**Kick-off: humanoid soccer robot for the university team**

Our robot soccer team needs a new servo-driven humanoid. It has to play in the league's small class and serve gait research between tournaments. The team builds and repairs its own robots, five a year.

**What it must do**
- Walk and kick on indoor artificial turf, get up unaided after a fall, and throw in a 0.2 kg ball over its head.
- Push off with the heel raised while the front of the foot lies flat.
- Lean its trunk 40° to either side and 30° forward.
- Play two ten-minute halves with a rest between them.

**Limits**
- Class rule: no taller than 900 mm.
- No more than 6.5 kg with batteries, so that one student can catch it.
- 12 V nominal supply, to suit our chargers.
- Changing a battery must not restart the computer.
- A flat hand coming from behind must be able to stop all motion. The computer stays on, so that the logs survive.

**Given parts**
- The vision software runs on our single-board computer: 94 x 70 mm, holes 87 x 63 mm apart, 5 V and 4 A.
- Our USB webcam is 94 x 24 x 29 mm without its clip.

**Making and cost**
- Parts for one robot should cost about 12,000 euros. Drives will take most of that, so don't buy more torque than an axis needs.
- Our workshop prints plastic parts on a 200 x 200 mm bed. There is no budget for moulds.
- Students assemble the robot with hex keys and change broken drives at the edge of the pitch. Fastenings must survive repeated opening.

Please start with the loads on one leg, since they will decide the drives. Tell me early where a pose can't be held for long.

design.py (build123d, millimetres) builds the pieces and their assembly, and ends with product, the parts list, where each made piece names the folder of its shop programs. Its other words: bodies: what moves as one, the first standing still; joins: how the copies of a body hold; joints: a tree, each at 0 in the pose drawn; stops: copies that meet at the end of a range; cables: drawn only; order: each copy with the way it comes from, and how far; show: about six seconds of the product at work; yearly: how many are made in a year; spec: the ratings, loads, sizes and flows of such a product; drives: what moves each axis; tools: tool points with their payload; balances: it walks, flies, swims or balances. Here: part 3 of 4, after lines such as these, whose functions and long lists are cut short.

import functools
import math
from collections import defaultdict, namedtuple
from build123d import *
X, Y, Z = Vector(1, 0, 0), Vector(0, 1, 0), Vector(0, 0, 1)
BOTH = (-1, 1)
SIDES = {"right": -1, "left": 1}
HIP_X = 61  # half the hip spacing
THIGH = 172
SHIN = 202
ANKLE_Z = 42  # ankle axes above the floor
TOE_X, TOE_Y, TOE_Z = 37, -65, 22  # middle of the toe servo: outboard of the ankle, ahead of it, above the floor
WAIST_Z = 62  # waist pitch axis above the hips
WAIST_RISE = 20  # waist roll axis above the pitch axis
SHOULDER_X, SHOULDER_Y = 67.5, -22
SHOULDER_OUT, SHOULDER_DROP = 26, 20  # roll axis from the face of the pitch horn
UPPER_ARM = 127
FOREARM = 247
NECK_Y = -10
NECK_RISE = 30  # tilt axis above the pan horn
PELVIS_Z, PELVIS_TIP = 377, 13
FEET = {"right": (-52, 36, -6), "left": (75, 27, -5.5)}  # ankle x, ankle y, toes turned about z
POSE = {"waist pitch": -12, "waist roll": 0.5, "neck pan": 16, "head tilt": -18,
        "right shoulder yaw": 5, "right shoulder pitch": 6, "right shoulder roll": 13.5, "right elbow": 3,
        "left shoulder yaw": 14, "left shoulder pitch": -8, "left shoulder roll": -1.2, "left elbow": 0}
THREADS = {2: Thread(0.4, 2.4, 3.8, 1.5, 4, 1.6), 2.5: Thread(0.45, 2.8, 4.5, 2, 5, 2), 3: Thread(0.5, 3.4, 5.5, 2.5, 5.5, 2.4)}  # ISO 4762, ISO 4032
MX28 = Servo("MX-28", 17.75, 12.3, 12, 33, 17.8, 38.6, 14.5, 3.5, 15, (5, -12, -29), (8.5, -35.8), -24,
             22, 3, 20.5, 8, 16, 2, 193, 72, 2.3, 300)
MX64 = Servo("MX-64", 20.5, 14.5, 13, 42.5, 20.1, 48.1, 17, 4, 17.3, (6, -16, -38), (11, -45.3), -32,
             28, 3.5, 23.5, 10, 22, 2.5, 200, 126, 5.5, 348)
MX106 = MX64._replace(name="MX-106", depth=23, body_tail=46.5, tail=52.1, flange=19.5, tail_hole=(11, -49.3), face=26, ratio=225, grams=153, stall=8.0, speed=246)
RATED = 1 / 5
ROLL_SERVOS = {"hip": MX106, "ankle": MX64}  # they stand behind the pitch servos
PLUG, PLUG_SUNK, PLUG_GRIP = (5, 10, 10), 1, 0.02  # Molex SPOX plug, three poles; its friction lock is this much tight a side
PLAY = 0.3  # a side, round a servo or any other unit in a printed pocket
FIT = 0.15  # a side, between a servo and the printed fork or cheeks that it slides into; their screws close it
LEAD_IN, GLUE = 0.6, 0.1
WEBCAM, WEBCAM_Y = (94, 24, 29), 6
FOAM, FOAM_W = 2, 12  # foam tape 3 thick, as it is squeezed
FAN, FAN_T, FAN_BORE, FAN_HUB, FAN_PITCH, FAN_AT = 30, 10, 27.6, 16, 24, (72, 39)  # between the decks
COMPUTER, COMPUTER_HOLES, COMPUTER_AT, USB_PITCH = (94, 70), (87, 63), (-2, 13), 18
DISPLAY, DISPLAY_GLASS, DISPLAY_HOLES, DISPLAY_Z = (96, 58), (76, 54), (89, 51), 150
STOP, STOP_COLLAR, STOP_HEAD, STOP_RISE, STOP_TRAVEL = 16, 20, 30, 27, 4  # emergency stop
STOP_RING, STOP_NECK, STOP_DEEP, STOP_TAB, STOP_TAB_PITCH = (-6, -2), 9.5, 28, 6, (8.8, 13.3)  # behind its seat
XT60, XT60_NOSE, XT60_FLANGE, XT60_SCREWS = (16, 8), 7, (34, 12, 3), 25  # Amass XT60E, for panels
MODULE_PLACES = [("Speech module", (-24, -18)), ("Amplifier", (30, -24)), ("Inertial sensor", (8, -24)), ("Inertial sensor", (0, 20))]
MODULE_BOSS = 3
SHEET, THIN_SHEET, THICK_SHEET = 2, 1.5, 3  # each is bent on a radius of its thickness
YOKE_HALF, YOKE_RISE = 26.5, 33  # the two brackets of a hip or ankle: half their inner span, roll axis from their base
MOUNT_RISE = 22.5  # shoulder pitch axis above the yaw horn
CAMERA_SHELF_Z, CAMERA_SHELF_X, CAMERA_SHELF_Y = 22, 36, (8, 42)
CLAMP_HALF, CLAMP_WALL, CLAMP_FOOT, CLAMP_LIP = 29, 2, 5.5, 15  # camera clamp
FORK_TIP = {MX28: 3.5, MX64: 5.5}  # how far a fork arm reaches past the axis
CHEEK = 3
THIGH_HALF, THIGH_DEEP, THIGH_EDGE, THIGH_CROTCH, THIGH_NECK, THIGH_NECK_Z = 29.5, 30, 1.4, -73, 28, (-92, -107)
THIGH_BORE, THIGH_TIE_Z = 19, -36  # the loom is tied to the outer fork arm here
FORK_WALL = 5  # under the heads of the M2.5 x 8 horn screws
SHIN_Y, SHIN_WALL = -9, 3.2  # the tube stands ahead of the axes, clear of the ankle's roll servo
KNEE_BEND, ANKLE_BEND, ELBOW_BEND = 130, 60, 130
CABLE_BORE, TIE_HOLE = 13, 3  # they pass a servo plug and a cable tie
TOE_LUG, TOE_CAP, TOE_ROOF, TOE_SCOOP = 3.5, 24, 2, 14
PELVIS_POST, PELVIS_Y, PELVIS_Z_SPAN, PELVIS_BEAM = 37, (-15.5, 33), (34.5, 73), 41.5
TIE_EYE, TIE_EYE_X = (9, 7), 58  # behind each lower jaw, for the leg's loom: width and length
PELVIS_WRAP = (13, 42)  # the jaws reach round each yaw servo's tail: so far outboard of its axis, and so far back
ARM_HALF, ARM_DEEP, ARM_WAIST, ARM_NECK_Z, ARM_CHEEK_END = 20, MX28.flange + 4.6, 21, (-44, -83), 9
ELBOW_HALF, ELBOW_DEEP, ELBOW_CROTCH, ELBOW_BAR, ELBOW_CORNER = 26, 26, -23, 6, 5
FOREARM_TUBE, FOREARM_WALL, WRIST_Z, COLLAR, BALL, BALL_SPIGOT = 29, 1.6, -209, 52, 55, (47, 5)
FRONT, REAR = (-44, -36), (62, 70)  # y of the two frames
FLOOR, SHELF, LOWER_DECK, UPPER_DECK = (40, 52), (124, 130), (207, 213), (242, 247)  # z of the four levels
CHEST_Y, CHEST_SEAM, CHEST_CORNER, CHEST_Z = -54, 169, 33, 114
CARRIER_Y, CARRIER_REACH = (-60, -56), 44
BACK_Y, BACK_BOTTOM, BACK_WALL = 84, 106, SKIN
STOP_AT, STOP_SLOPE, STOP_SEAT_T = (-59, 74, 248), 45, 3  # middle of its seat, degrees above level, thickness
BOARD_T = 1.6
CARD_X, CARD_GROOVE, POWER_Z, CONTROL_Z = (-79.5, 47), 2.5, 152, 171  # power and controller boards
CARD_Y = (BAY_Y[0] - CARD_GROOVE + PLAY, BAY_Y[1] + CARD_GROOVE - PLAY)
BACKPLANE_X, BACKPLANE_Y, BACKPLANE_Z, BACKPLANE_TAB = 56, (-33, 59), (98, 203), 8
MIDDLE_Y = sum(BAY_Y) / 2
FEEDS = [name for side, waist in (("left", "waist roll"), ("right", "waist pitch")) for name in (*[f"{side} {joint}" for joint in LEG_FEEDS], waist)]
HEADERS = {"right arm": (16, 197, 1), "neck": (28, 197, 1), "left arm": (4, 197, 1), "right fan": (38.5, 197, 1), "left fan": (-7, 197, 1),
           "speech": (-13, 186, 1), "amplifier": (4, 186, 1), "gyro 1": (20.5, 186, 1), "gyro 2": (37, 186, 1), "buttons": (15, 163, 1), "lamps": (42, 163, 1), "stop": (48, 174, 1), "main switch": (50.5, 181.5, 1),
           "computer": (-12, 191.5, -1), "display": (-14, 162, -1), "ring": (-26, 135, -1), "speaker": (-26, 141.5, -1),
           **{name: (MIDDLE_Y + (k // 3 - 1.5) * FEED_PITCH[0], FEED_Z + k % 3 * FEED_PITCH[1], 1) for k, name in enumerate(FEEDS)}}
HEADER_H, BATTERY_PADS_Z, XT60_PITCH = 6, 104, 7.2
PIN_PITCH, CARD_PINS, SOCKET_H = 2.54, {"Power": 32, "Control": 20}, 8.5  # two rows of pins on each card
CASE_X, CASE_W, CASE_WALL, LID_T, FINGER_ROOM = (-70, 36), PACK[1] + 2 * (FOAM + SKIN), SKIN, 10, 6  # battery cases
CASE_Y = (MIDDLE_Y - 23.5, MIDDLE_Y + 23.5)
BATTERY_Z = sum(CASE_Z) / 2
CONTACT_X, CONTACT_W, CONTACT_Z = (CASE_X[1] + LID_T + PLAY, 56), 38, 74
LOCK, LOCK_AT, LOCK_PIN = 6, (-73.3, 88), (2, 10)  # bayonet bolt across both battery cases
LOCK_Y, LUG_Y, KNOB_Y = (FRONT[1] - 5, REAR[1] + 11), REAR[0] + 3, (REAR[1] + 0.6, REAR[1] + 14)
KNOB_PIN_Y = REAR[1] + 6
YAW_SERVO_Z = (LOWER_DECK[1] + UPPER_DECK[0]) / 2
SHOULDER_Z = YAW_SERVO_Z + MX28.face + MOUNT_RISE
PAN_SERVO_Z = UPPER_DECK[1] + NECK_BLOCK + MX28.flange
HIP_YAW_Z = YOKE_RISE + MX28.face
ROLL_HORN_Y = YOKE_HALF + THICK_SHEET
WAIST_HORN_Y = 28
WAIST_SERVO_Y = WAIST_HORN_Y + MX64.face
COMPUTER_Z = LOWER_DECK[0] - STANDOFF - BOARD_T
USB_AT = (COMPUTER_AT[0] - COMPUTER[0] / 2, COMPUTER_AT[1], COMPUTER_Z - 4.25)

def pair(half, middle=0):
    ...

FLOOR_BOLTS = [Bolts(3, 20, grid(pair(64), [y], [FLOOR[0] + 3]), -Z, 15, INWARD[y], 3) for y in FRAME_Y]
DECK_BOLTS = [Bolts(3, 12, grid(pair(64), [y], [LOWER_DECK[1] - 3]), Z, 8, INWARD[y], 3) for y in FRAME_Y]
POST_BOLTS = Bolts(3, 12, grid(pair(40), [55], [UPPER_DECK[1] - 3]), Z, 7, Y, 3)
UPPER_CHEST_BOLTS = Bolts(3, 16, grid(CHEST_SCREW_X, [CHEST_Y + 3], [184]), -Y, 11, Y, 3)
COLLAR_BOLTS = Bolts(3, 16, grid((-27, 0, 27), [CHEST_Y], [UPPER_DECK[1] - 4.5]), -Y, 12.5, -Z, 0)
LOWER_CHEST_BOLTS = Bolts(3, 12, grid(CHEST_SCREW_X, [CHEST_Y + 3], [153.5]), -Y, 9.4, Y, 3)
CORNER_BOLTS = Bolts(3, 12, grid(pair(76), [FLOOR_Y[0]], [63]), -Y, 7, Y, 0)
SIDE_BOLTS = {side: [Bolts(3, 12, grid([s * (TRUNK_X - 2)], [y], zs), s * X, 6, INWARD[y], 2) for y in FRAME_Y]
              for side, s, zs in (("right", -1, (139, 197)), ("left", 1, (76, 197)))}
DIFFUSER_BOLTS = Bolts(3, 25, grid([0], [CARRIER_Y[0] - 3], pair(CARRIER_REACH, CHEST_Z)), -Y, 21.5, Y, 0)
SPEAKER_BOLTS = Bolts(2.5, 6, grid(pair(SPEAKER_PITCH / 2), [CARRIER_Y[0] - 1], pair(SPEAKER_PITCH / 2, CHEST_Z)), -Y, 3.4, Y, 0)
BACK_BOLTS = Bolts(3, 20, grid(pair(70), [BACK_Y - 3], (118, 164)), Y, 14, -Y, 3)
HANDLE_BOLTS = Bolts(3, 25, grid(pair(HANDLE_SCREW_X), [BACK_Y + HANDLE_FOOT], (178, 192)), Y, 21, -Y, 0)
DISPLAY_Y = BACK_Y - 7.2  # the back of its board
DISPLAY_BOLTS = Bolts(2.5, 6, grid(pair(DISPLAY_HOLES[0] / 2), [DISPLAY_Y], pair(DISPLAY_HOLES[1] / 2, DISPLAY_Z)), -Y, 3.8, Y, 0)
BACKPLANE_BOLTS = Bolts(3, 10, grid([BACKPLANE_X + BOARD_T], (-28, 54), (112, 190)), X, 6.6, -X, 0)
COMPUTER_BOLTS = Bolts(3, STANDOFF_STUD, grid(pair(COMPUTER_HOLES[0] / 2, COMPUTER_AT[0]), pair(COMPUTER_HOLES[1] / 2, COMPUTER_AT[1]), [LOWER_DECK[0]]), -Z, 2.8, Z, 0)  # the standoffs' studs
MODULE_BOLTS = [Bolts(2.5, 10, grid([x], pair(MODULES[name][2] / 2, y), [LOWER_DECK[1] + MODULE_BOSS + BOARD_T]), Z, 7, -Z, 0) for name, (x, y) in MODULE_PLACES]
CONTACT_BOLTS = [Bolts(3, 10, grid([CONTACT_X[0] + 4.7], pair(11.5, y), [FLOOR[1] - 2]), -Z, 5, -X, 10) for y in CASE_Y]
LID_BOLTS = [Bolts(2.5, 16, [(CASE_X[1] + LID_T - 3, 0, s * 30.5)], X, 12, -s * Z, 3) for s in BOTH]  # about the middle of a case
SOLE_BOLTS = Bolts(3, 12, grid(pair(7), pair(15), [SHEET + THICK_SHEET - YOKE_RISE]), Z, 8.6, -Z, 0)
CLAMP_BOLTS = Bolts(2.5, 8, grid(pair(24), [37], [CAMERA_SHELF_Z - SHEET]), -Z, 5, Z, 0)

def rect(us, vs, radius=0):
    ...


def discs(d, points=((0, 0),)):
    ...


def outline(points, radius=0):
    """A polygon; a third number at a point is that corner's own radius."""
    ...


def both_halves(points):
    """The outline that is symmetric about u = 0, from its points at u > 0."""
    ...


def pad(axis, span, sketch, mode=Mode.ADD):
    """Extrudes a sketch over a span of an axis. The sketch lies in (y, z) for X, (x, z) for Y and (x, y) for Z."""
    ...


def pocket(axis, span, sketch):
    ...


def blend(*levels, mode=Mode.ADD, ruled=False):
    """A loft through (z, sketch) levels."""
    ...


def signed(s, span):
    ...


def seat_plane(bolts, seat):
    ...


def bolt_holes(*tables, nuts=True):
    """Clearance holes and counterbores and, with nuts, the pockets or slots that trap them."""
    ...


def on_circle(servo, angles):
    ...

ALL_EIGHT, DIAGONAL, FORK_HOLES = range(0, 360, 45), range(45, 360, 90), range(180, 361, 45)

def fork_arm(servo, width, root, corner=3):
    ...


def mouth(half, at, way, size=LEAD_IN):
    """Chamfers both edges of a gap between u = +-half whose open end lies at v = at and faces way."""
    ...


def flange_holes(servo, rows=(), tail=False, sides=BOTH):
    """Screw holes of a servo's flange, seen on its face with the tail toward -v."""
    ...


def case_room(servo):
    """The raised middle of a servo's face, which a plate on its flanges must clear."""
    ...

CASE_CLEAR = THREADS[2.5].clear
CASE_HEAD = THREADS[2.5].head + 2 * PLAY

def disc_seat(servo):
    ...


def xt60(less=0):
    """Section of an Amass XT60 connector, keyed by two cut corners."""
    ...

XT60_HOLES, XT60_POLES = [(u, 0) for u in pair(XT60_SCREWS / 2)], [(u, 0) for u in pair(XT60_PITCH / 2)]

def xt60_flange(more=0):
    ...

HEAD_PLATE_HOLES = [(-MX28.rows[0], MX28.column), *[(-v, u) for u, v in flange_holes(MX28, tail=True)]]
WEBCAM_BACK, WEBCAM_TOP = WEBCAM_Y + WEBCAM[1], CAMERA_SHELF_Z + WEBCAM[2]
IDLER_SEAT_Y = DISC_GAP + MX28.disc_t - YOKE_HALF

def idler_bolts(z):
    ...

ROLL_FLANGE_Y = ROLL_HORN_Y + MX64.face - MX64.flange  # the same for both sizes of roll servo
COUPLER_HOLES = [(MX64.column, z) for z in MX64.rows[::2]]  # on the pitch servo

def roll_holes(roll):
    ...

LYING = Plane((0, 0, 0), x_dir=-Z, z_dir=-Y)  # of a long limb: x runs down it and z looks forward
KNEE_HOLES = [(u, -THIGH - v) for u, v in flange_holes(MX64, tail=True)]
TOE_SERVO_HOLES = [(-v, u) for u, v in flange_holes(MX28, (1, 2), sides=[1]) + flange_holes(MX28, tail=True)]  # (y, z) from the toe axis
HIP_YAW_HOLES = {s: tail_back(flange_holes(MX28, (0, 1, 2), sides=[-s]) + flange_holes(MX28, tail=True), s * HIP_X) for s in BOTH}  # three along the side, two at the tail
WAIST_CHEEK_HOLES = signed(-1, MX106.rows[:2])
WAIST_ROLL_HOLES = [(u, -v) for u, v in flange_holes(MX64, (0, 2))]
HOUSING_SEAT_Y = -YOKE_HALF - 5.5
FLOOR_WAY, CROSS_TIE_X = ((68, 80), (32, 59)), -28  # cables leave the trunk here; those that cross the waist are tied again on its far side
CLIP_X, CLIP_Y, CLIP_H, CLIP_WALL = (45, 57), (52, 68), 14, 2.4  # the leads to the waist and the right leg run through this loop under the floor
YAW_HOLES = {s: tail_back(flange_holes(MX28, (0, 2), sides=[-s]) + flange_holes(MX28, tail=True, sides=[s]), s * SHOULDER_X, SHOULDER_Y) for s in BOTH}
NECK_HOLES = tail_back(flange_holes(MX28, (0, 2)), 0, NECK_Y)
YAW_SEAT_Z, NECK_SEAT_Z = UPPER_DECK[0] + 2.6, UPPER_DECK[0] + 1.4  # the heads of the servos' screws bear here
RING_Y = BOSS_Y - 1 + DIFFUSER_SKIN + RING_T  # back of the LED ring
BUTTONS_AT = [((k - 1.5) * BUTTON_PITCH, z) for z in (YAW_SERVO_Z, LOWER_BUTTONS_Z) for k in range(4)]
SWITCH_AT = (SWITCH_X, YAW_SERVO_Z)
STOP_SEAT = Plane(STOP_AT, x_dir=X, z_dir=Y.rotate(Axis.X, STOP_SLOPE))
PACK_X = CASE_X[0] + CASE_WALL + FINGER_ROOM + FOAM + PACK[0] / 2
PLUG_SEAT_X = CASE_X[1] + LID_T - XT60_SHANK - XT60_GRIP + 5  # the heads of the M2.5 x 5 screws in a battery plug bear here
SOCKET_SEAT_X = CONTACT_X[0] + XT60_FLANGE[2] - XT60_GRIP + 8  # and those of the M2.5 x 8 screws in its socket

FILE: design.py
@functools.cache
def make_contact_block():
    """Holds a battery's socket at the end of the bay, its flange against a shoulder; about the middle of its case in y."""
    contact = Pos(0, CONTACT_Z)
    with BuildPart() as holder:
        pad(X, CONTACT_X, outline(both_halves([(16.5, FLOOR[1]), (16.5, CONTACT_Z - 10), (CONTACT_W / 2, CONTACT_Z - 7), (CONTACT_W / 2, CONTACT_Z + 8, 4)])))
        pocket(X, (CONTACT_X[0], CONTACT_X[0] + XT60_FLANGE[2]), contact * xt60_flange(FIT))
        pocket(X, CONTACT_X, contact * (xt60(-FIT) + discs(CASE_CLEAR, XT60_HOLES)) + rect(pair(5), (FLOOR[1] + 2.5, CONTACT_Z - 9), 3))
        pocket(X, (SOCKET_SEAT_X, CONTACT_X[1]), contact * discs(CASE_HEAD, XT60_HOLES))
        bolt_holes(CONTACT_BOLTS[0]._replace(seats=[(x, y - CASE_Y[0], z) for x, y, z in CONTACT_BOLTS[0].seats]))
    return holder.part


def make_locking_bolt():
    """A rod along y with cross holes for its lug and its knob."""
    with BuildPart() as bolt:
        pad(Y, LOCK_Y, discs(LOCK))
        pocket(Z, pair(LOCK), discs(LOCK_PIN[0], [(0, LUG_Y), (0, KNOB_PIN_Y)]))
    return bolt.part


def make_lock_knob():
    with BuildPart() as knob:
        pad(Y, KNOB_Y, discs(12) + rect(pair(10), pair(2), 1.5))
        pocket(Y, (KNOB_Y[0], LOCK_Y[1] + PLAY), discs(LOCK + 0.2))
        pocket(Z, pair(LOCK + 1), discs(LOCK_PIN[0] + 0.2, [(0, KNOB_PIN_Y)]))
    return knob.part


def make_backplane():
    """In its own plane: x runs backward along the robot, y up; its headers stand on +z."""
    with BuildPart() as board:
        pad(Z, (0, BOARD_T), rect(BACKPLANE_Y, BACKPLANE_Z) - discs(3.2, [seat[1:] for seat in BACKPLANE_BOLTS.seats]))
        pocket(Z, (0, BOARD_T), discs(2.85, [(pole, BATTERY_PADS_Z) for y in CASE_Y for pole in pair(XT60_PITCH / 2, y)]))  # for the battery leads
    return board.part


def card():
    with BuildPart() as board:
        pad(Z, (0, BOARD_T), rect(CARD_X, pair((CARD_Y[1] - CARD_Y[0]) / 2)))
    return board.part


def make_power_board():
    return card()


def make_controller_board():
    return card()


# ================================================================ printed pieces of the arms
ARM_HOLES = flange_holes(MX28, (1, 2), True)
ELBOW_HOLES = [(u, -UPPER_ARM - v) for u, v in ARM_HOLES]
ARM_SEAT = MX28.flange + 2.6  # the case screws' heads bear here


def servo_socket(axis, half, flip):
    """Takes the tail half of an MX-28 between two cheeks; flip places the sketches."""
    pocket(axis, pair(MX28.flange + FIT), flip * rect(pair(30), (-MX28.tail, 0)))
    pocket(axis, pair(half), flip * (case_room(MX28) + discs(CASE_CLEAR, ARM_HOLES)))
    for u, v in ARM_HOLES:  # each head's pocket opens toward the case
        side = math.copysign(CASE_HEAD / 2, u)
        head = rect((u + side, u - side * (2 if abs(u) == MX28.column else 1)), (v - CASE_HEAD / 2, v + CASE_HEAD), 2.4)
        for s in BOTH:
            pocket(axis, signed(s, (ARM_SEAT, half)), flip * head)


@functools.cache
def make_upper_arm():
    """About the shoulder's roll axis."""
    (top, bottom), middle = ARM_NECK_Z, sum(ARM_NECK_Z) / 2
    section = lambda half, deep, r: rect(pair(half), pair(deep), r)
    full, waist = section(ARM_HALF, ARM_DEEP, 3), ARM_WAIST / 2
    with BuildPart() as arm:
        pad(Z, (top, -ARM_CHEEK_END), full)
        pad(Z, (ARM_CHEEK_END - UPPER_ARM, bottom), full)
        blend((top, full), (top - 7, section(waist + 3.5, waist + 3.5, 8.5)), (middle, section(waist, waist, waist - 0.5)), (bottom + 7, section(waist + 3.5, waist + 3.5, 8.5)), (bottom, full))
        servo_socket(Y, ARM_DEEP, Location())
        servo_socket(X, ARM_HALF, Pos(0, -UPPER_ARM) * Rot(0, 0, 180))
        pocket(X, pair(ARM_HALF), mouth(MX28.flange + FIT, -ARM_CHEEK_END, 1))
        pocket(Y, pair(ARM_DEEP), mouth(MX28.flange + FIT, ARM_CHEEK_END - UPPER_ARM, -1))
        blend((-MX28.tail, discs(2 * MX28.body)), (top, discs(2 * MX28.body)), (top - 9, discs(CABLE_BORE + 2)), (bottom + 9, discs(CABLE_BORE + 2)), (bottom, discs(2 * MX28.body)),
              (MX28.tail - UPPER_ARM, discs(2 * MX28.body)), ruled=True, mode=Mode.SUBTRACT)
        pocket(X, pair(ARM_HALF), outline(both_halves([(9, -MX28.tail), (5, -MX28.tail - 2)])))  # the lead turns in over each servo's tail
        pocket(Y, pair(ARM_DEEP), outline(both_halves([(9, MX28.tail - UPPER_ARM), (5, MX28.tail - UPPER_ARM + 2)])))
    return arm.part

@functools.cache
def make_forearm():
    """It lies along +x from the elbow, whose axis is y."""
    r, bar, tip, lying = FOREARM_TUBE / 2, ELBOW_CROTCH - ELBOW_BAR, FORK_TIP[MX28], Rot(0, 0, 90)
    spigot, bore, end, inner = BALL_SPIGOT[0] / 2 - GLUE, r - FOREARM_WALL, WRIST_Z - BALL_SPIGOT[1], MX28.face + FIT
    with BuildPart() as forearm:
        pad(Z, pair(ELBOW_DEEP / 2), lying * outline(both_halves([(ELBOW_HALF, bar, ELBOW_CORNER), (ELBOW_HALF, ELBOW_CROTCH + 5), (inner, ELBOW_CROTCH + 5), (inner, ELBOW_CROTCH, 2.5)])))
        for s in BOTH:
            pad(Y, signed(s, (inner, ELBOW_HALF)), lying * fork_arm(MX28, ELBOW_DEEP, ELBOW_CROTCH + 5))
        pocket(Z, pair(ELBOW_DEEP), lying * mouth(inner, tip, 1))
        loft([Plane.YZ.offset(x) * rect(pair(half), pair(ELBOW_DEEP / 2 - 0.5), corner).face() for x, half, corner in ((-bar, ELBOW_HALF - ELBOW_CORNER, 4), (5 - bar, r - 1, 12))])
        revolve(lying * outline([(0, bar + 2), (r - 3, bar + 2), (r, bar - 2), (r, WRIST_Z + 15, 3), (COLLAR / 2, WRIST_Z + 9, 3), (COLLAR / 2, WRIST_Z), (spigot, WRIST_Z),
                                 (spigot, end + LEAD_IN), (spigot - LEAD_IN, end), (0, end)]), Axis.X)
        revolve(lying * outline([(0, ELBOW_CROTCH), (4, ELBOW_CROTCH), (4, bar - 4), (bore, bar - 12), (bore, WRIST_Z + 12), (spigot - FOREARM_WALL, WRIST_Z + 6),
                                 (spigot - FOREARM_WALL, end), (0, end)]), Axis.X, mode=Mode.SUBTRACT)
        pocket(Y, pair(inner), Rot(0, 0, 180 - ELBOW_BEND) * rect((0, 60), pair(ARM_DEEP + 0.5)))  # the upper arm at full bend
    return forearm.part


@functools.cache
def make_ball_cap():
    """Its rim lies on z = 0 and its crown points up."""
    r, high, socket = BALL / 2, FOREARM + WRIST_Z, BALL_SPIGOT[0] / 2
    with BuildPart() as cap:
        with BuildSketch(Plane.XZ) as section:
            with BuildLine():
                Polyline((0, high), (0, high - 2.2), (r - 17, high - 3.4), (r - 7, high - 8.5), (r - FOREARM_WALL, high - 18), (r - FOREARM_WALL, BALL_SPIGOT[1] + 3), (socket, BALL_SPIGOT[1] + 1),
                         (socket, LEAD_IN), (socket + LEAD_IN, 0), (r - 1, 0), (r, 1), (r, high - 10))
                TangentArc((0, high), (r, high - 10), tangent=(1, 0))
            make_face()
            fillet(section.vertices().sort_by_distance((r, high - 10, 0))[0], 13)
        revolve(axis=Axis.Z)
    return cap.part


# ================================================================ the skeleton
LINKS = {"pelvis": Pos(0, 0, PELVIS_Z) * Rot(PELVIS_TIP, 0, 0)}  # each body's frame; all are parallel when the robot stands upright
joints, drives = [], []


def world(body, point):
    return [round(v, 4) for v in (LINKS[body] * Pos(*point)).position]


def heading(body, way):
    return [round(v, 6) for v in (LINKS[body] * Pos(*Vector(way).normalized())).position - LINKS[body].position]


def hinge(name, on, moves, at, axis, low, high):
    """low and high count from the upright pose."""
    angle = POSE.get(name, 0)
    LINKS[moves] = LINKS[on] * Pos(*at) * Rot(*(axis * angle))
    joints.append({"name": name, "type": "hinge", "on": on, "moves": moves, "at": world(on, at), "axis": heading(on, axis), "range": [round(low - angle, 1), round(high - angle, 1)]})


def leg_angles(side, out=0, ahead=0, lift=0, splay=0, heel=0):
    """The seven angles that hold a toe level: on the floor at its place, or moved from there, with the heel raised by an angle."""
    x, y, turn = FEET[side]
    foot = Pos(x + SIDES[side] * out, y - ahead, ANKLE_Z + lift) * Rot(0, 0, turn + SIDES[side] * splay)
    toe = Pos(0, TOE_Y, TOE_Z - ANKLE_Z)
    foot *= toe * Rot(heel, 0, 0) * toe.inverse()
    hip = (foot.inverse() * LINKS["pelvis"] * Pos(SIDES[side] * HIP_X, 0, 0)).position
    knee = math.acos((hip.length ** 2 - THIGH ** 2 - SHIN ** 2) / (2 * THIGH * SHIN))
    roll = -math.atan2(hip.X, hip.Z)
    pitch = math.atan2(hip.Y, math.hypot(hip.X, hip.Z)) - math.atan2(THIGH * math.sin(knee), SHIN + THIGH * math.cos(knee))
    thigh = Plane(LINKS["pelvis"].inverse() * foot * Rot(0, -math.degrees(roll), 0) * Rot(-math.degrees(pitch + knee), 0, 0))
    angles = {"hip yaw": math.atan2(thigh.x_dir.Y, thigh.x_dir.X), "hip roll": -math.asin(thigh.x_dir.Z), "hip pitch": math.atan2(thigh.y_dir.Z, thigh.z_dir.Z),
              "knee": knee, "ankle pitch": pitch, "ankle roll": roll, "toe": -math.radians(heel)}
    return {f"{side} {name}": math.degrees(angle) for name, angle in angles.items()}


ORIGIN = (0, 0, 0)
hinge("waist pitch", "pelvis", "waist", (0, 0, WAIST_Z), X, -12, 35)
hinge("waist roll", "waist", "trunk", (0, 0, WAIST_RISE), Y, -45, 45)
hinge("neck pan", "trunk", "neck", (0, NECK_Y, PAN_SERVO_Z + MX28.face), Z, -90, 90)
hinge("head tilt", "neck", "head", (0, 0, NECK_RISE), X, -30, 90)  # 60 either way from a gaze 30 below level, where the ball lies
hinge("battery lock", "trunk", "lock", (LOCK_AT[0], 0, LOCK_AT[1]), Y, 0, 90)  # a bayonet: turned to 90, the bolt also pulls out backward
for side, s in SIDES.items():
    POSE |= leg_angles(side)
    hinge(f"{side} hip yaw", "pelvis", f"{side} hip yoke", (s * HIP_X, 0, 0), Z, -45, 45)
    hinge(f"{side} hip roll", f"{side} hip yoke", f"{side} hip", ORIGIN, Y, -30, 30)
    hinge(f"{side} hip pitch", f"{side} hip", f"{side} thigh", ORIGIN, X, -100, 30)
    hinge(f"{side} knee", f"{side} thigh", f"{side} shin", (0, 0, -THIGH), X, 0, KNEE_BEND)
    hinge(f"{side} ankle pitch", f"{side} shin", f"{side} ankle", (0, 0, -SHIN), X, -ANKLE_BEND, ANKLE_BEND)
    hinge(f"{side} ankle roll", f"{side} ankle", f"{side} foot", ORIGIN, Y, -30, 30)
    hinge(f"{side} toe", f"{side} foot", f"{side} toes", (s * TOE_X, TOE_Y, TOE_Z - ANKLE_Z), X, -90, 0)
    hinge(f"{side} shoulder yaw", "trunk", f"{side} shoulder", (s * SHOULDER_X, SHOULDER_Y, SHOULDER_Z), Z, *sorted((30 * s, -60 * s)))  # 30 back, 60 forward
    hinge(f"{side} shoulder pitch", f"{side} shoulder", f"{side} shoulder yoke", ORIGIN, X, -150, 150)
    hinge(f"{side} shoulder roll", f"{side} shoulder yoke", f"{side} upper arm", (s * (MX28.face + SHOULDER_OUT), 0, -SHOULDER_DROP), Y, *sorted((5 * s, -150 * s)))
    hinge(f"{side} elbow", f"{side} upper arm", f"{side} forearm", (0, 0, -UPPER_ARM), X, -ELBOW_BEND, 5)

# ================================================================ copies, in the order of assembly
# Leads are threaded through thighs, shins and upper arms before the servos close them. Nuts are sealed in their pockets
# with glue, and screws in horns and idlers get thread locker; steps and joins leave all three out
places, bodies, joins, groups, servos, sockets = defaultdict(list), {name: [] for name in LINKS}, [], [], {}, {}


def frame(at, z_dir=Z, x_dir=None):
    return Location(Plane(at, x_dir=x_dir or (Y if abs(z_dir.X) > 0.5 else X), z_dir=z_dir))


def copy_of(piece, body, where=Location()):
    places[piece].append(LINKS[body] * where)
    bodies[body].append(name := f"{piece}-{len(places[piece])}")
    return name


class Bench:
    """The steps that build one group, or the whole robot."""

    def __init__(self, name, *first):
        self.name, self.steps = name, [{"put": list(first)}] if first else []

    def put(self, names, body, way, travel=40):
        self.steps.append({"put": [names] if isinstance(names, str) else names, "from": heading(body, way), "travel": travel})
        return names

    def piece(self, piece, body, way, where=Location(), travel=80):
        return self.put(copy_of(piece, body, where), body, way, travel)

    def group(self, other, body, way, travel=90):
        groups.append({"group": other.name, "steps": other.steps})
        self.put("@" + other.name, body, way, travel)

    def screws(self, d, length, body, axis, level, points, s=1):
        """Screws along an axis whose heads bear at level and face s * axis; points as in a sketch across that axis."""
        seats = [(level, u, v) if axis == X else (u, level, v) if axis == Y else (u, v, level) for u, v in points]
        self.put([copy_of(f"Screw M{d}x{length}", body, frame(seat, s * axis)) for seat in seats], body, s * axis, length + 4)

    def screws_both_sides(self, d, length, body, axis, level, points, middle=0):
        for s in BOTH:
            self.screws(d, length, body, axis, middle + s * level, points, s)

    def nuts(self, body, *tables, at=Location()):
        for bolts in tables:
            where = [at * Location(seat_plane(bolts, seat).offset(-bolts.nut - THREADS[bolts.d].nut)) for seat in bolts.seats]
            self.put([copy_of(f"Nut M{bolts.d}", body, place) for place in where], body, bolts.entry, 12)

    def bolts(self, body, *tables, at=Location()):
        for bolts in tables:
            self.put([copy_of(f"Screw M{bolts.d}x{bolts.length}", body, at * Location(seat_plane(bolts, seat))) for seat in bolts.seats], body, bolts.way, bolts.length + 6)

    def idler(self, servo, body, turns, seat):
        """An idler set on its seat; the disc turns with another body."""
        self.put([copy_of(f"{servo.name} idler bearing", body, seat), copy_of(f"{servo.name} idler disc", turns, carried(seat, body, turns))], body, Plane(seat).z_dir, 15)


def carried(where, body, other):
    """The same place, turned with the body on the other side of the joint."""
    return Pos((LINKS[other].inverse() * LINKS[body] * where).position) * Location(ORIGIN, where.orientation)


def plug_in(bench, joint, way):
    model, body, case, at, horn, tail = servos[joint]
    seat = Vector(at) - tail * model.socket + way * (model.body - PLUG_SUNK)
    joins.append([bench.piece("Servo plug", body, way, frame(seat, horn, way), 10), case, "press"])  # a friction lock that comes apart by hand
    sockets[joint, tuple(round(v) for v in way)] = (body, seat + way * PLUG[0], way, tail)


def servo(joint, model, body, turns, at, horn, tail, idler=False, plugs=BOTH):
    """A servo with its plugs and idler, ready on a bench of its own. Its case belongs to body and its horn to turns."""
    where = frame(at, horn, (-tail).cross(horn))
    parts = [copy_of(f"{model.name} case", body, where), copy_of(f"{model.name} horn", turns, carried(where, body, turns))]
    drives.append({"joint": joint, "by": parts, "rated": round(RATED * model.stall, 2), "peak": model.stall, "speed": model.speed, "brake": False})
    bench, across = Bench(f"{joint} servo", *parts), Plane(where).x_dir
    if idler:
        bench.idler(model, body, turns, where * Rot(180, 0, 0) * Pos(0, 0, disc_seat(model)))
    servos[joint] = (model, body, parts[0], at, horn, tail)
    for way in (across * k for k in BOTH) if plugs == BOTH else plugs:
        plug_in(bench, joint, way)
    return bench


def flipped(points):
    return [(-u, -v) for u, v in points]


def two_axis_joint(bench, side, name, yoke, up):
    """A hip (up = 1) or an ankle (up = -1): both brackets, roll servo, couplers and pitch servo."""
    body, s, model = f"{side} {name}", SIDES[side], ROLL_SERVOS[name]
    turn, seen = Rot(0, 0 if up > 0 else 180, 0), (lambda points: points if up > 0 else flipped(points))
    base = lambda rise: turn * Pos(0, 0, rise) * Rot(0, 180, 0)
    bench.piece("Leg bracket", yoke, -up * Z, base(YOKE_RISE))
    roll = servo(f"{body} roll", model, body, yoke, (0, ROLL_HORN_Y + model.face, 0), -Y, -up * Z, plugs=[s * X])
    roll.piece(f"{name.title()} coupler", body, -Y, turn, 30)
    roll.screws(2.5, 8, body, Y, ROLL_FLANGE_Y - FORK_WALL, seen(roll_holes(model)), -1)
    roll.piece("Roll bracket", yoke, -Y, base(YOKE_RISE - SHEET), 30)
    roll.screws(2.5, 6, yoke, Y, YOKE_HALF, on_circle(model, ALL_EIGHT), -1)
    bench.group(roll, yoke, -up * Z)
    if up > 0:
        bench.screws(2, 8, yoke, Z, YOKE_RISE - SHEET - THICK_SHEET, on_circle(MX28, ALL_EIGHT), -1)
    else:
        bench.bolts(yoke, SOLE_BOLTS)
    pitch = servo(f"{body} pitch", MX64, body, f"{side} {'thigh' if up > 0 else 'shin'}", ORIGIN, s * X, -up * Z, idler=True, plugs=[-Y] if up > 0 else [])
    front = Bench(f"{body} front", copy_of("Front coupler", body, turn))
    front.nuts(body, idler_bolts(0))
    front.idler(MX28, body, yoke, frame((0, IDLER_SEAT_Y, 0), -Y))
    pitch.group(front, body, -Y, 30)
    pitch.screws_both_sides(2.5, 6, body, X, MX64.flange + CHEEK, [(-MX64.column, up * z) for z in MX64.rows[:2]])
    bench.group(pitch, body, -up * Z)
    bench.screws_both_sides(2.5, 6, body, X, MX64.flange + CHEEK, [(y, up * z) for y, z in COUPLER_HOLES])
    bench.screws(2, 4, yoke, Y, -YOKE_HALF - SHEET, seen(flipped(on_circle(MX28, FORK_HOLES))), -1)


def build_foot(side):
    foot, toes, s = f"{side} foot", f"{side} toes", SIDES[side]
    bench, z = Bench(foot, copy_of(f"{side.title()} sole", foot)), TOE_Z - ANKLE_Z
    bench.nuts(foot, SOLE_BOLTS)
    bench.group(servo(f"{side} toe", MX28, foot, toes, (s * TOE_X, TOE_Y, z), s * X, Y, idler=True, plugs=[Z]), foot, -Y)
    bench.screws_both_sides(2.5, 6, foot, X, MX28.flange + CHEEK, [(TOE_Y + u, z + v) for u, v in TOE_SERVO_HOLES], s * TOE_X)
    bench.piece(f"{side.title()} toe", toes, -Y)
    bench.screws_both_sides(2, 6, toes, X, MX28.face + TOE_LUG, [(v, -u) for u, v in on_circle(MX28, FORK_HOLES)])
    two_axis_joint(bench, side, "ankle", foot, -1)
    return bench


def build_leg(bench, side):
    yoke, thigh, shin, s = f"{side} hip yoke", f"{side} thigh", f"{side} shin", SIDES[side]
    two_axis_joint(bench, side, "hip", yoke, 1)
    upper = Bench(thigh, copy_of("Thigh", thigh))
    upper.group(servo(f"{side} knee", MX64, thigh, shin, (0, 0, -THIGH), s * X, Z, idler=True, plugs=[-Y]), thigh, -Z)
    upper.screws_both_sides(2.5, 8, thigh, X, MX64.flange + FORK_WALL, KNEE_HOLES)
    bench.group(upper, thigh, -Z)
    bench.screws_both_sides(2.5, 8, thigh, X, MX64.face + FORK_WALL, on_circle(MX64, FORK_HOLES))
    bench.piece("Shin", shin, -Z, LYING.location)
    bench.screws_both_sides(2.5, 8, shin, X, MX64.face + FORK_WALL, on_circle(MX64, FORK_HOLES))
    bench.group(build_foot(side), shin, -Z)
    bench.screws_both_sides(2.5, 8, shin, X, MX64.face + FORK_WALL, [(u, -SHIN - v) for u, v in on_circle(MX64, FORK_HOLES)])
    plug_in(bench, f"{side} ankle pitch", -Y)  # the two leads that hang out of the shin
    plug_in(bench, f"{side} ankle roll", -s * X)


def build_waist():
    bench = servo("waist roll", MX64, "trunk", "waist", (0, WAIST_SERVO_Y, 0), -Y, Z, plugs=[X])
    bench.piece("Waist rear coupler", "waist", -Y)
    bench.screws(2.5, 8, "waist", Y, WAIST_HORN_Y - FORK_WALL, [(u, WAIST_RISE + v) for u, v in on_circle(MX64, DIAGONAL)], -1)
    bench.group(servo("waist pitch", MX106, "waist", "pelvis", ORIGIN, X, Z, idler=True, plugs=[-Y]), "waist", -Y)
    front = Bench("waist front", copy_of("Waist front coupler", "waist"))
    front.nuts("waist", idler_bolts(WAIST_RISE))
    front.idler(MX28, "waist", "trunk", frame((0, IDLER_SEAT_Y, WAIST_RISE), -Y))
    bench.group(front, "waist", -Y, 30)
    bench.screws_both_sides(2.5, 6, "waist", X, MX106.flange + CHEEK, [(y, z) for y in pair(MX106.column) for z in WAIST_CHEEK_HOLES])
    return bench


def build_lower_deck():
    bench = Bench("lower deck", copy_of("Lower deck", "trunk"))
    bench.nuts("trunk", POST_BOLTS, COMPUTER_BOLTS, *MODULE_BOLTS)
    for side, s in SIDES.items():
        bench.group(servo(f"{side} shoulder yaw", MX28, "trunk", f"{side} shoulder", (s * SHOULDER_X, SHOULDER_Y, YAW_SERVO_Z), Z, Y), "trunk", Z)
        bench.screws(2.5, 8, "trunk", Z, LOWER_DECK[1] - FORK_WALL, YAW_HOLES[s], -1)
        where = frame((s * FAN_AT[0], FAN_AT[1], YAW_SERVO_Z), s * X)
        LINKS[f"{side} fan"], bodies[f"{side} fan"] = LINKS["trunk"], []
        fan = bench.put([copy_of("Fan frame", "trunk", where), copy_of("Fan rotor", f"{side} fan", where)], "trunk", Z)
        joints.append({"name": f"{side} fan", "type": "hinge", "on": "trunk", "moves": f"{side} fan", "at": world("trunk", where.position), "axis": heading("trunk", X)})
        drives.append({"joint": f"{side} fan", "by": fan, "rated": 0.0003, "peak": 0.0006, "speed": 51000, "brake": False})
    for (name, (x, y)), bolts in zip(MODULE_PLACES, MODULE_BOLTS):
        bench.piece(name, "trunk", Z, Pos(x, y, LOWER_DECK[1] + MODULE_BOSS))
        bench.bolts("trunk", bolts)
    bench.put([copy_of("Standoff", "trunk", frame(seat, -Z)) for seat in COMPUTER_BOLTS.seats], "trunk", -Z)
    computer = bench.piece("Computer", "trunk", -Z, Pos(*COMPUTER_AT, COMPUTER_Z) * Rot(0, 0, 180))
    bench.screws(3, 5, "trunk", Z, COMPUTER_Z, [seat[:2] for seat in COMPUTER_BOLTS.seats], -1)
    joins.append([bench.piece("Wireless stick", "trunk", -X, Pos(USB_AT) * Pos(0, -USB_PITCH, 0), 20), computer, "press"])  # held by the socket's springs
    return bench


def build_upper_deck():
    bench = Bench("upper deck", copy_of("Upper deck", "trunk"))
    bench.nuts("trunk", COLLAR_BOLTS)
    bench.piece("Neck block", "trunk", Z)
    bench.group(servo("neck pan", MX28, "trunk", "neck", (0, NECK_Y, PAN_SERVO_Z), Z, Y), "trunk", Z)
    bench.screws(2.5, 12, "trunk", Z, NECK_SEAT_Z, NECK_HOLES, -1)
    return bench


CARD_PLUG_Z = {"Power": POWER_Z - PIN_PITCH, "Control": CONTROL_Z + BOARD_T + PIN_PITCH}


def build_card(card, piece, where):
    bench = Bench(f"{card.lower()} card", board := copy_of(piece, "trunk", where))
    joins.append([bench.piece(f"{card} plug", "trunk", Plane(where).z_dir, frame((BACKPLANE_X, MIDDLE_Y, CARD_PLUG_Z[card]), Plane(where).z_dir), 20), board, "solder"])
    return bench


def build_back():
    bench, on_panel = Bench("back", copy_of("Back panel", "trunk")), lambda x, z: frame((x, BACK_Y, z), Y)
    behind = lambda x, z: frame((x, BACK_Y - BACK_WALL, z), -Y)
    bench.nuts("trunk", DISPLAY_BOLTS)
    bench.piece("Display", "trunk", -Y, frame((0, DISPLAY_Y, DISPLAY_Z), Y), 30)
    bench.bolts("trunk", DISPLAY_BOLTS)
    bench.put([*[copy_of("Button", "trunk", on_panel(*at)) for at in BUTTONS_AT], copy_of("Main switch", "trunk", on_panel(*SWITCH_AT))], "trunk", Y)
    bench.put([copy_of("Button nut", "trunk", behind(*at)) for at in (*BUTTONS_AT, SWITCH_AT)], "trunk", -Y)
    LINKS["stop"], bodies["stop"] = LINKS["trunk"], []
    seat, out = STOP_SEAT.location, STOP_SEAT.z_dir
    stop = bench.put([copy_of("Stop body", "trunk", seat), copy_of("Stop head", "stop", seat)], "trunk", out)
    joints.append({"name": "emergency stop", "type": "slide", "on": "trunk", "moves": "stop", "at": world("trunk", STOP_AT), "axis": heading("trunk", -out),
                   "range": [0, STOP_TRAVEL], "holds_by": stop})  # it latches inside
    bench.piece("Stop nut", "trunk", -out, seat * Pos(0, 0, -STOP_RING[1] - STOP_SEAT_T), 20)
    bench.piece("Stop contacts", "trunk", -out, seat, 20)
    return bench


def build_battery(y):
    at, name = Pos(0, y, BATTERY_Z), f"battery {CASE_Y.index(y) + 1}"
    bench = Bench(name, copy_of("Battery case", "trunk", at))
    bench.nuts("trunk", *LID_BOLTS, at=at)
    pack = Bench(f"{name} pack", cells := copy_of("Battery", "trunk", at * Pos(PACK_X, 0, 0)))
    pack.steps.append({"put": [foam := copy_of("Battery foam", "trunk", at * Pos(PACK_X, 0, 0))], "in_place": "wound"})
    joins.append([foam, cells, "glue"])
    bench.group(pack, "trunk", X, 120)
    lid = Bench(f"{name} lid", copy_of("Battery lid", "trunk", at))
    lid.piece("Battery plug", "trunk", -X, Pos(CASE_X[1] + LID_T, y, CONTACT_Z), 25)
    lid.screws(2.5, 5, "trunk", X, PLUG_SEAT_X, [(y + u, CONTACT_Z) for u, _ in XT60_HOLES])
    bench.group(lid, "trunk", X, 30)
    bench.bolts("trunk", *LID_BOLTS, at=at)
    return bench


def build_lock():
    """Shown locked: the lug points up behind the bayonet wall, and the wave washer draws it against that wall."""
    bench = Bench("lock", rod := copy_of("Locking bolt", "lock"))
    bench.piece("Lock knob", "lock", Y)
    joins.append([bench.piece("Lock pin", "lock", Z, Pos(0, KNOB_PIN_Y, -LOCK_PIN[1] / 2), 15), rod, "press"])
    next(joint for joint in joints if joint["moves"] == "lock")["holds_by"] = [bench.piece("Wave washer", "lock", -Y, frame((0, REAR[1] + 0.05, 0), Y), 120), "Rear frame-1"]
    joins.append([bench.piece("Lock pin", "lock", Z, Pos(0, LUG_Y, -LOCK / 2), 15), rod, "press"])
    return bench


def build_cage():
    bench = Bench("cage", copy_of("Front frame", "trunk"))
    front_tabs, rear_tabs = [BACKPLANE_BOLTS._replace(seats=BACKPLANE_BOLTS.seats[k:k + 2]) for k in (0, 2)]
    bench.nuts("trunk", FLOOR_BOLTS[0], DECK_BOLTS[0], SIDE_BOLTS["right"][0], SIDE_BOLTS["left"][0], UPPER_CHEST_BOLTS, LOWER_CHEST_BOLTS, CORNER_BOLTS, DIFFUSER_BOLTS, front_tabs)
    bench.piece("Shelf", "trunk", Y)
    rear = Bench("rear frame", copy_of("Rear frame", "trunk"))
    rear.nuts("trunk", FLOOR_BOLTS[1], DECK_BOLTS[1], SIDE_BOLTS["right"][1], SIDE_BOLTS["left"][1], BACK_BOLTS, HANDLE_BOLTS, rear_tabs)
    bench.group(rear, "trunk", Y)
    plane = Bench("backplane", board := copy_of("Backplane", "trunk", frame((BACKPLANE_X, 0, 0), X)))
    for card, z in CARD_PLUG_Z.items():
        joins.append([plane.piece(f"{card} socket", "trunk", -X, Pos(BACKPLANE_X, MIDDLE_Y, z), 20), board, "solder"])
    bench.group(plane, "trunk", X)
    bench.bolts("trunk", BACKPLANE_BOLTS)
    return bench


def build_trunk():
    bench = Bench("trunk", copy_of("Waist housing", "trunk"))
    for y, bolts in zip(CASE_Y, CONTACT_BOLTS):
        contact = Bench(f"contact {CASE_Y.index(y) + 1}", copy_of("Contact block", "trunk", Pos(0, y, 0)))
        contact.nuts("trunk", bolts)
        contact.piece("Battery socket", "trunk", -X, Pos(CONTACT_X[0], y, CONTACT_Z), 20)
        contact.screws(2.5, 8, "trunk", X, SOCKET_SEAT_X, [(y + u, CONTACT_Z) for u, _ in XT60_HOLES])
        bench.group(contact, "trunk", Z)
        bench.bolts("trunk", bolts)
    bench.group(build_cage(), "trunk", Z)
    bench.bolts("trunk", *FLOOR_BOLTS)
    bench.group(build_lower_deck(), "trunk", Z)
    bench.bolts("trunk", *DECK_BOLTS)
    bench.group(build_upper_deck(), "trunk", Z)
    bench.bolts("trunk", POST_BOLTS)
    bench.screws(2.5, 6, "trunk", Z, YAW_SEAT_Z, YAW_HOLES[-1] + YAW_HOLES[1])
    voice = Bench("speaker", copy_of("Speaker carrier", "trunk"))
    voice.nuts("trunk", SPEAKER_BOLTS)
    voice.piece("Speaker", "trunk", -Y, frame((0, CARRIER_Y[0], CHEST_Z), -Y))
    voice.bolts("trunk", SPEAKER_BOLTS)
    bench.group(voice, "trunk", -Y)
    light = Bench("light ring", diffuser := copy_of("Diffuser", "trunk", frame((0, CARRIER_Y[0], CHEST_Z), -Y)))
    joins.append([light.piece("LED ring", "trunk", Y, frame((0, RING_Y, CHEST_Z), -Y), 20), diffuser, "glue"])
    bench.group(light, "trunk", -Y)
    bench.bolts("trunk", DIFFUSER_BOLTS)
    bench.piece("Lower chest panel", "trunk", -Y)
    bench.bolts("trunk", LOWER_CHEST_BOLTS, CORNER_BOLTS)
    bench.piece("Upper chest panel", "trunk", -Y)
    bench.bolts("trunk", UPPER_CHEST_BOLTS, COLLAR_BOLTS)
    return bench


def close_trunk(bench):
    """With legs and head on, and the back and both sides still open: their leads are threaded and plugged in, then the back panel's, and only then do the side plates go on."""
    joins.append([bench.piece("USB plug", "trunk", -X, Pos(USB_AT), 20), "Computer-1", "press"])  # held by the socket's springs
    bench.group(build_back(), "trunk", Y)
    bench.bolts("trunk", BACK_BOLTS)
    bench.piece("Handle", "trunk", Y)
    bench.bolts("trunk", HANDLE_BOLTS)
    bench.group(build_card("Power", "Power board", frame((0, MIDDLE_Y, POWER_Z + BOARD_T), -Z)), "trunk", -X, 150)
    bench.group(build_card("Control", "Controller board", Pos(0, MIDDLE_Y, CONTROL_Z)), "trunk", -X, 150)
    for side, s in SIDES.items():
        bench.piece(f"{side.title()} side plate", "trunk", s * X)
        bench.bolts("trunk", *SIDE_BOLTS[side])
    for y in CASE_Y:
        bench.group(build_battery(y), "trunk", -X, 150)
    bench.group(build_lock(), "trunk", Y, 130)
    bench.steps[-1]["turn"] = {"at": world("trunk", (LOCK_AT[0], 0, LOCK_AT[1])), "axis": heading("trunk", Y), "angle": 90}


def build_arm(bench, side):
    shoulder, yoke, upper, lower = (f"{side} {name}" for name in ("shoulder", "shoulder yoke", "upper arm", "forearm"))
    s = SIDES[side]
    bench.piece("Shoulder mount", shoulder, Z, frame((0, 0, -MOUNT_RISE), Z, Y))
    bench.screws(2, 4, shoulder, Z, THIN_SHEET - MOUNT_RISE, on_circle(MX28, DIAGONAL))
    bench.group(servo(f"{side} shoulder pitch", MX28, shoulder, yoke, ORIGIN, s * X, Y), shoulder, Z, 40)
    bench.screws_both_sides(2.5, 5, shoulder, X, MX28.flange + THIN_SHEET, [(-v, -MX28.column) for v in MX28.rows[:2]])
    bench.piece("Shoulder bracket", yoke, s * X, frame((s * MX28.face, 0, 0), s * X, -Z))
    bench.screws(2, 4, yoke, X, s * (MX28.face + SHEET), on_circle(MX28, DIAGONAL), s)
    arm = Bench(f"{side} arm", copy_of(f"{side.title()} upper arm", upper))
    arm.group(servo(f"{side} shoulder roll", MX28, upper, yoke, ORIGIN, -Y, -Z, idler=True), upper, Z)
    arm.screws_both_sides(2.5, 6, upper, Y, ARM_SEAT, ARM_HOLES)
    arm.group(servo(f"{side} elbow", MX28, upper, lower, (0, 0, -UPPER_ARM), s * X, Z, idler=True), upper, -Z)
    arm.screws_both_sides(2.5, 6, upper, X, ARM_SEAT, ELBOW_HOLES)
    forearm = arm.piece("Forearm", lower, -Z, LYING.location)
    arm.screws_both_sides(2, 8, lower, X, ELBOW_HALF, on_circle(MX28, FORK_HOLES))
    joins.append([arm.piece("Ball cap", lower, -Z, frame((0, 0, WRIST_Z), -Z)), forearm, "glue"])
    bench.group(arm, yoke, s * X - Z)
    bench.screws_both_sides(2, 4, yoke, Y, MX28.face + SHEET, [(s * (MX28.face + SHOULDER_OUT + u), v - SHOULDER_DROP) for u, v in on_circle(MX28, (45, 90, 135, 180, 225))])


def build_head(bench):
    bench.piece("Neck bracket", "neck", Z, frame(ORIGIN, Z, Y))
    bench.screws(2, 4, "neck", Z, SHEET, on_circle(MX28, DIAGONAL))
    head = servo("head tilt", MX28, "head", "neck", ORIGIN, -X, Y, idler=True, plugs=[-Z])
    for side, s in SIDES.items():
        head.piece(f"{side.title()} head plate", "head", s * X, frame((s * MX28.flange, 0, 0), s * X, s * Y), 30)
        head.screws(2.5, 5, "head", X, s * (MX28.flange + SHEET), HEAD_PLATE_HOLES, s)
    head.piece("Webcam", "head", Z, Pos(0, WEBCAM_Y, CAMERA_SHELF_Z))
    clamp = Bench("camera clamp", saddle := copy_of("Camera clamp", "head"))
    clamp.nuts("head", CLAMP_BOLTS)
    joins.append([clamp.piece("Camera pad", "head", -Y, Pos(0, WEBCAM_BACK - CLAMP_LIP + FOAM_W / 2, WEBCAM_TOP), 20), saddle, "glue"])
    head.group(clamp, "head", Z, 40)
    head.bolts("head", CLAMP_BOLTS)
    bench.group(head, "neck", Z)
    bench.screws_both_sides(2, 4, "neck", X, MX28.face + SHEET, [(u, NECK_RISE + v) for u, v in on_circle(MX28, FORK_HOLES)])


robot = Bench("robot", copy_of("Pelvis", "pelvis"))
robot.group(build_waist(), "pelvis", Z)
robot.screws_both_sides(2.5, 8, "pelvis", X, MX106.face + FORK_WALL, [(u, WAIST_Z + v) for u, v in on_circle(MX106, FORK_HOLES)])
for side, s in SIDES.items():
    robot.group(servo(f"{side} hip yaw", MX28, "pelvis", f"{side} hip yoke", (s * HIP_X, 0, HIP_YAW_Z), -Z, Y), "pelvis", -Y)
    robot.screws(2.5, 8, "pelvis", Z, PELVIS_Z_SPAN[1], HIP_YAW_HOLES[s][:3])
    robot.screws(2.5, 6, "pelvis", Z, HIP_YAW_Z + MX28.flange + CHEEK, HIP_YAW_HOLES[s][3:])
    robot.screws(2.5, 6, "pelvis", Z, HIP_YAW_Z - MX28.flange - CHEEK, HIP_YAW_HOLES[s], -1)
for side in SIDES:
    build_leg(robot, side)
robot.group(build_trunk(), "trunk", Z)
robot.screws(2.5, 8, "trunk", Y, WAIST_SERVO_Y + MX64.flange + FORK_WALL, WAIST_ROLL_HOLES)
robot.screws(2, 8, "trunk", Y, HOUSING_SEAT_Y, on_circle(MX28, ALL_EIGHT), -1)
build_head(robot)
close_trunk(robot)

for side in SIDES:  # last, as they hang before the side plates' screws
    build_arm(robot, side)

# ================================================================ cables
# Rails (all cables end at the backplane; the power board makes the rails):
#   BAT1, BAT2  two 3S packs, 11.1 V (12.6 V full), each on 2.5 mm2 leads and an XT60, then a 30 A fuse and an ideal diode, so that one can be changed while the other feeds
#   VBAT        behind both diodes; above 14.3 V a chopper turns what the servos give back into heat, 6.5 A into 2.2 ohm
#   VSERVO      VBAT behind a 30 A fuse and transistor Q1 of 1.4 milliohm: about 10 A in walking, and 27 A in getting up, where Q1 loses 1.3 W.
#               Each of the 15 servo leads has a resettable fuse that holds no more than its plugs' 3 A
#   +12V        VBAT behind the main switch's transistor and a 5 A fuse: both fans (0.14 A) and both converters (3.4 A at most)
#   +5V         step-down converter, 5 A: computer with its fan and wireless stick (to 4 A), controller board, display and speech module (0.5 A together)
#   +5VAUX      step-down module, 2 A: LED ring (1.4 A) and amplifier (0.5 A)
#   +3V3        regulator, 0.3 A: both inertial sensors, at two addresses; the controller has a regulator of its own, and drives the button lamps
# The red stop latches, and has two closed contacts. The first is the only way from the controller's enable to Q1, and no pin of the controller lies behind it,
# so a press or a broken wire cuts all servos whatever the controller does. The second tells the controller, which waits for a button before it enables them again.
# The computer stays on. The main switch turns off everything.
# Each servo holds its own driver and encoder, and has no brake. It stalls at 1.3 A (MX-28), 3.9 A (MX-64) or 4.8 A (MX-106), which its plug bears until it
# shuts itself down. Three-wire leads (GND, VSERVO, data) carry one large servo at most: 5.2 A at stall, and 2.5 A on one leg.
#   bus 1  right leg, five leads: hip yaw and on to hip pitch; hip roll; knee; ankle pitch; ankle roll and on to the toe
#   bus 2  left leg, in the same way
#   bus 3  five leads: waist roll; waist pitch; shoulder yaw, pitch, roll and elbow of each arm; neck pan and head tilt
# The webcam has a USB cable to the computer, and the computer a serial one to the controller, which shifts it from 1.8 to 3.3 V.
# The amplifier feeds the speaker through the backplane.
# Each inertial sensor sets its address on its own module: AD0 is linked to ground on the front one (0x68), and to 3.3 V on the rear one (0x69)
# Cables inside the trunk end in keyed plugs. They are tied where they leave it, at the pelvis's eyes and on the thighs; those plugs and the ties aren't drawn
WIRE, WIRE_PITCH, TWISTED = 1.3, 2.5, 2.8  # the long leads have their three wires twisted together
cables = []


def cable(d, *stops, finish="black rubber"):
    """Stops are (body, point) or (body, point, direction); without a direction the cable heads from the stop before to the stop after."""
    points = [Vector(world(body, point)) for body, point, *_ in stops]
    ways = [heading(stop[0], stop[2]) if len(stop) > 2 else [round(v, 4) for v in (points[k + 1] - points[k - 1]).normalized()]
            for k, stop in enumerate(stops)]
    cables.append({"d": d, "finish": finish, "through": [[stop[0], list(point), way] for stop, point, way in zip(stops, points, ways)]})


def plug(joint, way):
    return sockets[joint, tuple(round(v) for v in way)]


def header(name):
    y, z, face = HEADERS[name]
    return ("trunk", Vector(BACKPLANE_X + BOARD_T / 2 + face * (BOARD_T / 2 + HEADER_H), y, z), face * X, Y)


def lead(start, end, *stops, spread=X, loose=1, pitch=WIRE_PITCH):
    """The three wires of a servo lead between two plugs; between them they lie side by side along spread, loose times as far apart as they are thick."""
    for k in (-1, 0, 1):
        first, last = (Vector(point) + row * k * pitch for _, point, _, row in (start, end))
        cable(WIRE, (start[0], first, start[2]), *[(body, Vector(point) + spread * k * loose * (WIRE + 0.1), *way) for body, point, *way in stops], (end[0], last, -end[2]))


def twin(d, spread, *stops, pitch=WIRE_PITCH):
    """A red and a black wire side by side."""
    for k, finish in zip(BOTH, ("red rubber", "black rubber")):
        cable(d, *[(body, Vector(point) + spread * k * pitch / 2, *way) for body, point, *way in stops], finish=finish)


def loom(place, beside, *stops):
    """The stops of one twisted lead in a loom whose leads lie three abreast, in two layers. It starts with them along beside, and bends without twisting."""
    before = Vector(stops[0][2]).normalized()
    for body, point, way in stops:
        way = Vector(way).normalized()
        beside, before = beside - (before + way) * beside.dot(way) / (1 + before.dot(way)), way
        yield body, Vector(point) + (beside * (place % 3 - 1) + way.cross(beside) * (place // 3 - 0.5)) * (TWISTED + 0.2), way


def feed(joint, socket, shared, *stops):
    """A twisted lead from the backplane down through the trunk's floor, along the stops that it shares with its loom, and then alone to one servo."""
    k, (_, start, out, _), (body, end, way, _) = FEEDS.index(joint), header(joint), plug(joint, socket)
    lane = ("trunk", (72 + 3 * (k % 3), start.Y + 3 * (k % 3 - 1), start.Z - 12), -Z)
    floor = [("trunk", (76, 40 + 11 * (k // 6), z), -Z) for z in (FLOOR[1] + 8, sum(FLOOR) / 2)]
    cable(TWISTED, ("trunk", start, out), lane, *loom(k % 6, Y, *floor, *shared), *stops, (body, end, -way))


THROUGH_CLIP = [("trunk", (CLIP_X[1], sum(CLIP_Y) / 2, FLOOR[0] - 7.5), (-1, 0.2, 0)), ("trunk", (CLIP_X[0], sum(CLIP_Y) / 2, FLOOR[0] - 7.5), (-1, -0.2, 0.1))]
ACROSS_WAIST = [*THROUGH_CLIP, ("trunk", (30, 43, 34), (-0.3, -1, 0.1)), ("trunk", (12, 25.5, 35), -X), ("trunk", (CROSS_TIE_X + 10, 25.5, 35), -X)]


def leg_cables(side):
    """A leg's loom is tied at the trunk's floor, at the pelvis's eye and on the thigh. Between the ties it hangs behind the robot in two service loops,
    each at least a seventh longer than the waist's two axes or the hip's three can draw it"""
    s = SIDES[side]
    hip, thigh, shin, ankle, foot = (f"{side} {name}" for name in ("hip", "thigh", "shin", "ankle", "foot"))
    outward = lambda body: lambda x, y, z, way: (body, (s * x, y, z), (s * way[0], *way[1:]))
    on_pelvis, on_hip, on_thigh = outward("pelvis"), outward(hip), outward(thigh)
    if side == "left":
        over_waist = [on_pelvis(94, 64, 92, (0.4, 0.8, -0.6)), on_pelvis(94, 114, 70, (-0.4, 0.7, -0.5)), on_pelvis(56, 120, 48, (-1, -0.7, -0.3))]
        yaw = [on_pelvis(81, 62, 46, (0.1, 0.8, 0.8)), on_pelvis(66, 69, 58, (-1, -0.4, 0)), on_pelvis(44, 50, 54, (-0.7, -0.7, 0)), on_pelvis(38.6, 32, 53.5, (0, -1, 0))]
        lead(plug("left hip yaw", X), plug("left hip pitch", -Y), ("pelvis", (88, 20, 42)), (hip, (46, -2, 4)), (hip, (36, -38, -4)), (hip, (15, -42, -19)), (hip, (4, -32, -30)), spread=Z, loose=2)
    else:
        over_waist = [*ACROSS_WAIST, ("trunk", (-42, 46, 31), (-0.3, 1, -0.3)), on_pelvis(58, 82, 82, (0.3, 0.8, -0.5)), on_pelvis(54, 103, 52, (-0.7, 0.1, -0.7))]
        yaw = [on_pelvis(86, 48, 43, (0.7, -0.7, 0.4)), on_pelvis(90, 33, 51, (-0.3, -1, 0.3))]
        lead(plug("right hip yaw", X), plug("right hip pitch", -Y), ("pelvis", (-39.5, 14, 53.5), -Y), ("pelvis", (-40, -22, 52)), (hip, (29, -46, 16)), (hip, (20, -50, -14)), (hip, (6, -36, -30)), spread=Z)
    eye = [on_pelvis(x, PELVIS_WRAP[1] + TIE_EYE[1] + 5, PELVIS_Z_SPAN[0] + 2, (1, 0, 0)) for x in pair(TIE_EYE[0] / 2, TIE_EYE_X)]
    to_eye = [*over_waist, on_pelvis(36, 74, 39, (0, -1, -0.1)), *eye]
    to_hip = [*to_eye, on_pelvis(84, 76, 30, (0.3, 0.9, -0.4)), on_hip(33, 94, -4, (0.2, -0.1, -1))]
    to_thigh = [*to_hip, on_hip(39, 52, -24, (0, -1, 0)), on_thigh(36, 18, -22, (-0.1, -0.6, -0.8)), on_thigh(34.5, 13, THIGH_TIE_Z - 3, (-0.1, 0.2, -1)),
                on_thigh(27, 24, -61, (-0.7, -0.1, -0.7)), on_thigh(11, 4.5, -71, (-0.6, -0.65, -0.45))]
    neck = [(thigh, (0, 1.5, z), -Z) for z in (THIGH_NECK_Z[0], THIGH_NECK_Z[1] - 7)]
    in_shin = [*neck, (thigh, (0, 14, -127), Y), (thigh, (0, 50, -148), -Z), (thigh, (0, 38, -169), (0, -1, -0.8)), (shin, (0, 2, -20), (0, -1, -0.5)), (shin, (0, SHIN_Y, -38), -Z), (shin, (0, SHIN_Y, -96), -Z)]
    feed(f"{side} knee", -Y, to_thigh, *loom(0, X, *neck), (thigh, (-2, -12, -125.5), -Y), (thigh, (-1, -22, -123), (0, -1, 0.1)), (thigh, (0, -31, -131), -Z))
    feed(f"{side} ankle pitch", -Y, to_thigh, *loom(1, X, *in_shin), (shin, (0, -16, -122), -Z), (shin, (s * 7, -21, -137)),
         (shin, (s * 26, -29, -141)), (shin, (s * 43, -29, -153), -Z), (shin, (s * 30, -26, -166), -s * X), (ankle, (s * 9, -35, 28)))
    feed(f"{side} ankle roll", -s * X, to_thigh, *loom(2, X, *in_shin), (shin, (0, -11, -124)), (ankle, (0, -10, 63)), (ankle, (s * 8, 34, 68)), (ankle, (0, 68, 60)), (ankle, (-s * 23, 66, 51)), (ankle, (-s * 29, 59, 38)))
    feed(f"{side} hip roll", s * X, to_hip, on_hip(39, 76, -36, (0, -1, -0.3)))
    feed(f"{side} hip yaw", -X, to_eye, *yaw)
    lead(plug(f"{side} ankle roll", s * X), plug(f"{side} toe", Z), (ankle, (s * 27, 53, 23), -Z), (ankle, (s * 36, 48, 2)), (foot, (s * 58, 30, 22)), (foot, (s * 64, 8, 44)),
         (foot, (s * 60, -16, 36)), (foot, (s * 41, -36, 16)), spread=Y, loose=2.5)


def arm_cables(side):
    s = SIDES[side]
    shoulder, upper = f"{side} shoulder", f"{side} upper arm"
    lead(plug(f"{side} shoulder yaw", s * X), plug(f"{side} shoulder pitch", -Z), ("trunk", (s * 92, 12, 229)), ("trunk", (s * 95, 30, 246)), (shoulder, (s * 8, 46, -18)), (shoulder, (0, 31, -22), -Y))
    yoke = f"{side} shoulder yoke"
    loop = [(shoulder, (-14, 32, 27)), (yoke, (-48, 39, 20)), (upper, (-24, 37, 20)), (upper, (-27, 16, -12))] if side == "right" else \
        [(shoulder, (14, 26, 27)), (yoke, (48, 26, 20)), (upper, (30, 18, 8)), (upper, (43, 4, -20))]
    lead(plug(f"{side} shoulder pitch", Z), plug(f"{side} shoulder roll", s * X), *loop, spread=(s * X + Z).normalized(), loose=2.2)
    lead(plug(f"{side} shoulder roll", -s * X), plug(f"{side} elbow", Y), (upper, (-s * 24.5, 0, -30.5), -Z), (upper, (-s * 15, 0, -36.5), s * X), (upper, (0, 0, -45), -Z), (upper, (0, 0, -82), -Z),
         (upper, (0, 12, -91), Y), (upper, (0, 25, -96), -Z), spread=(X - Y).normalized())
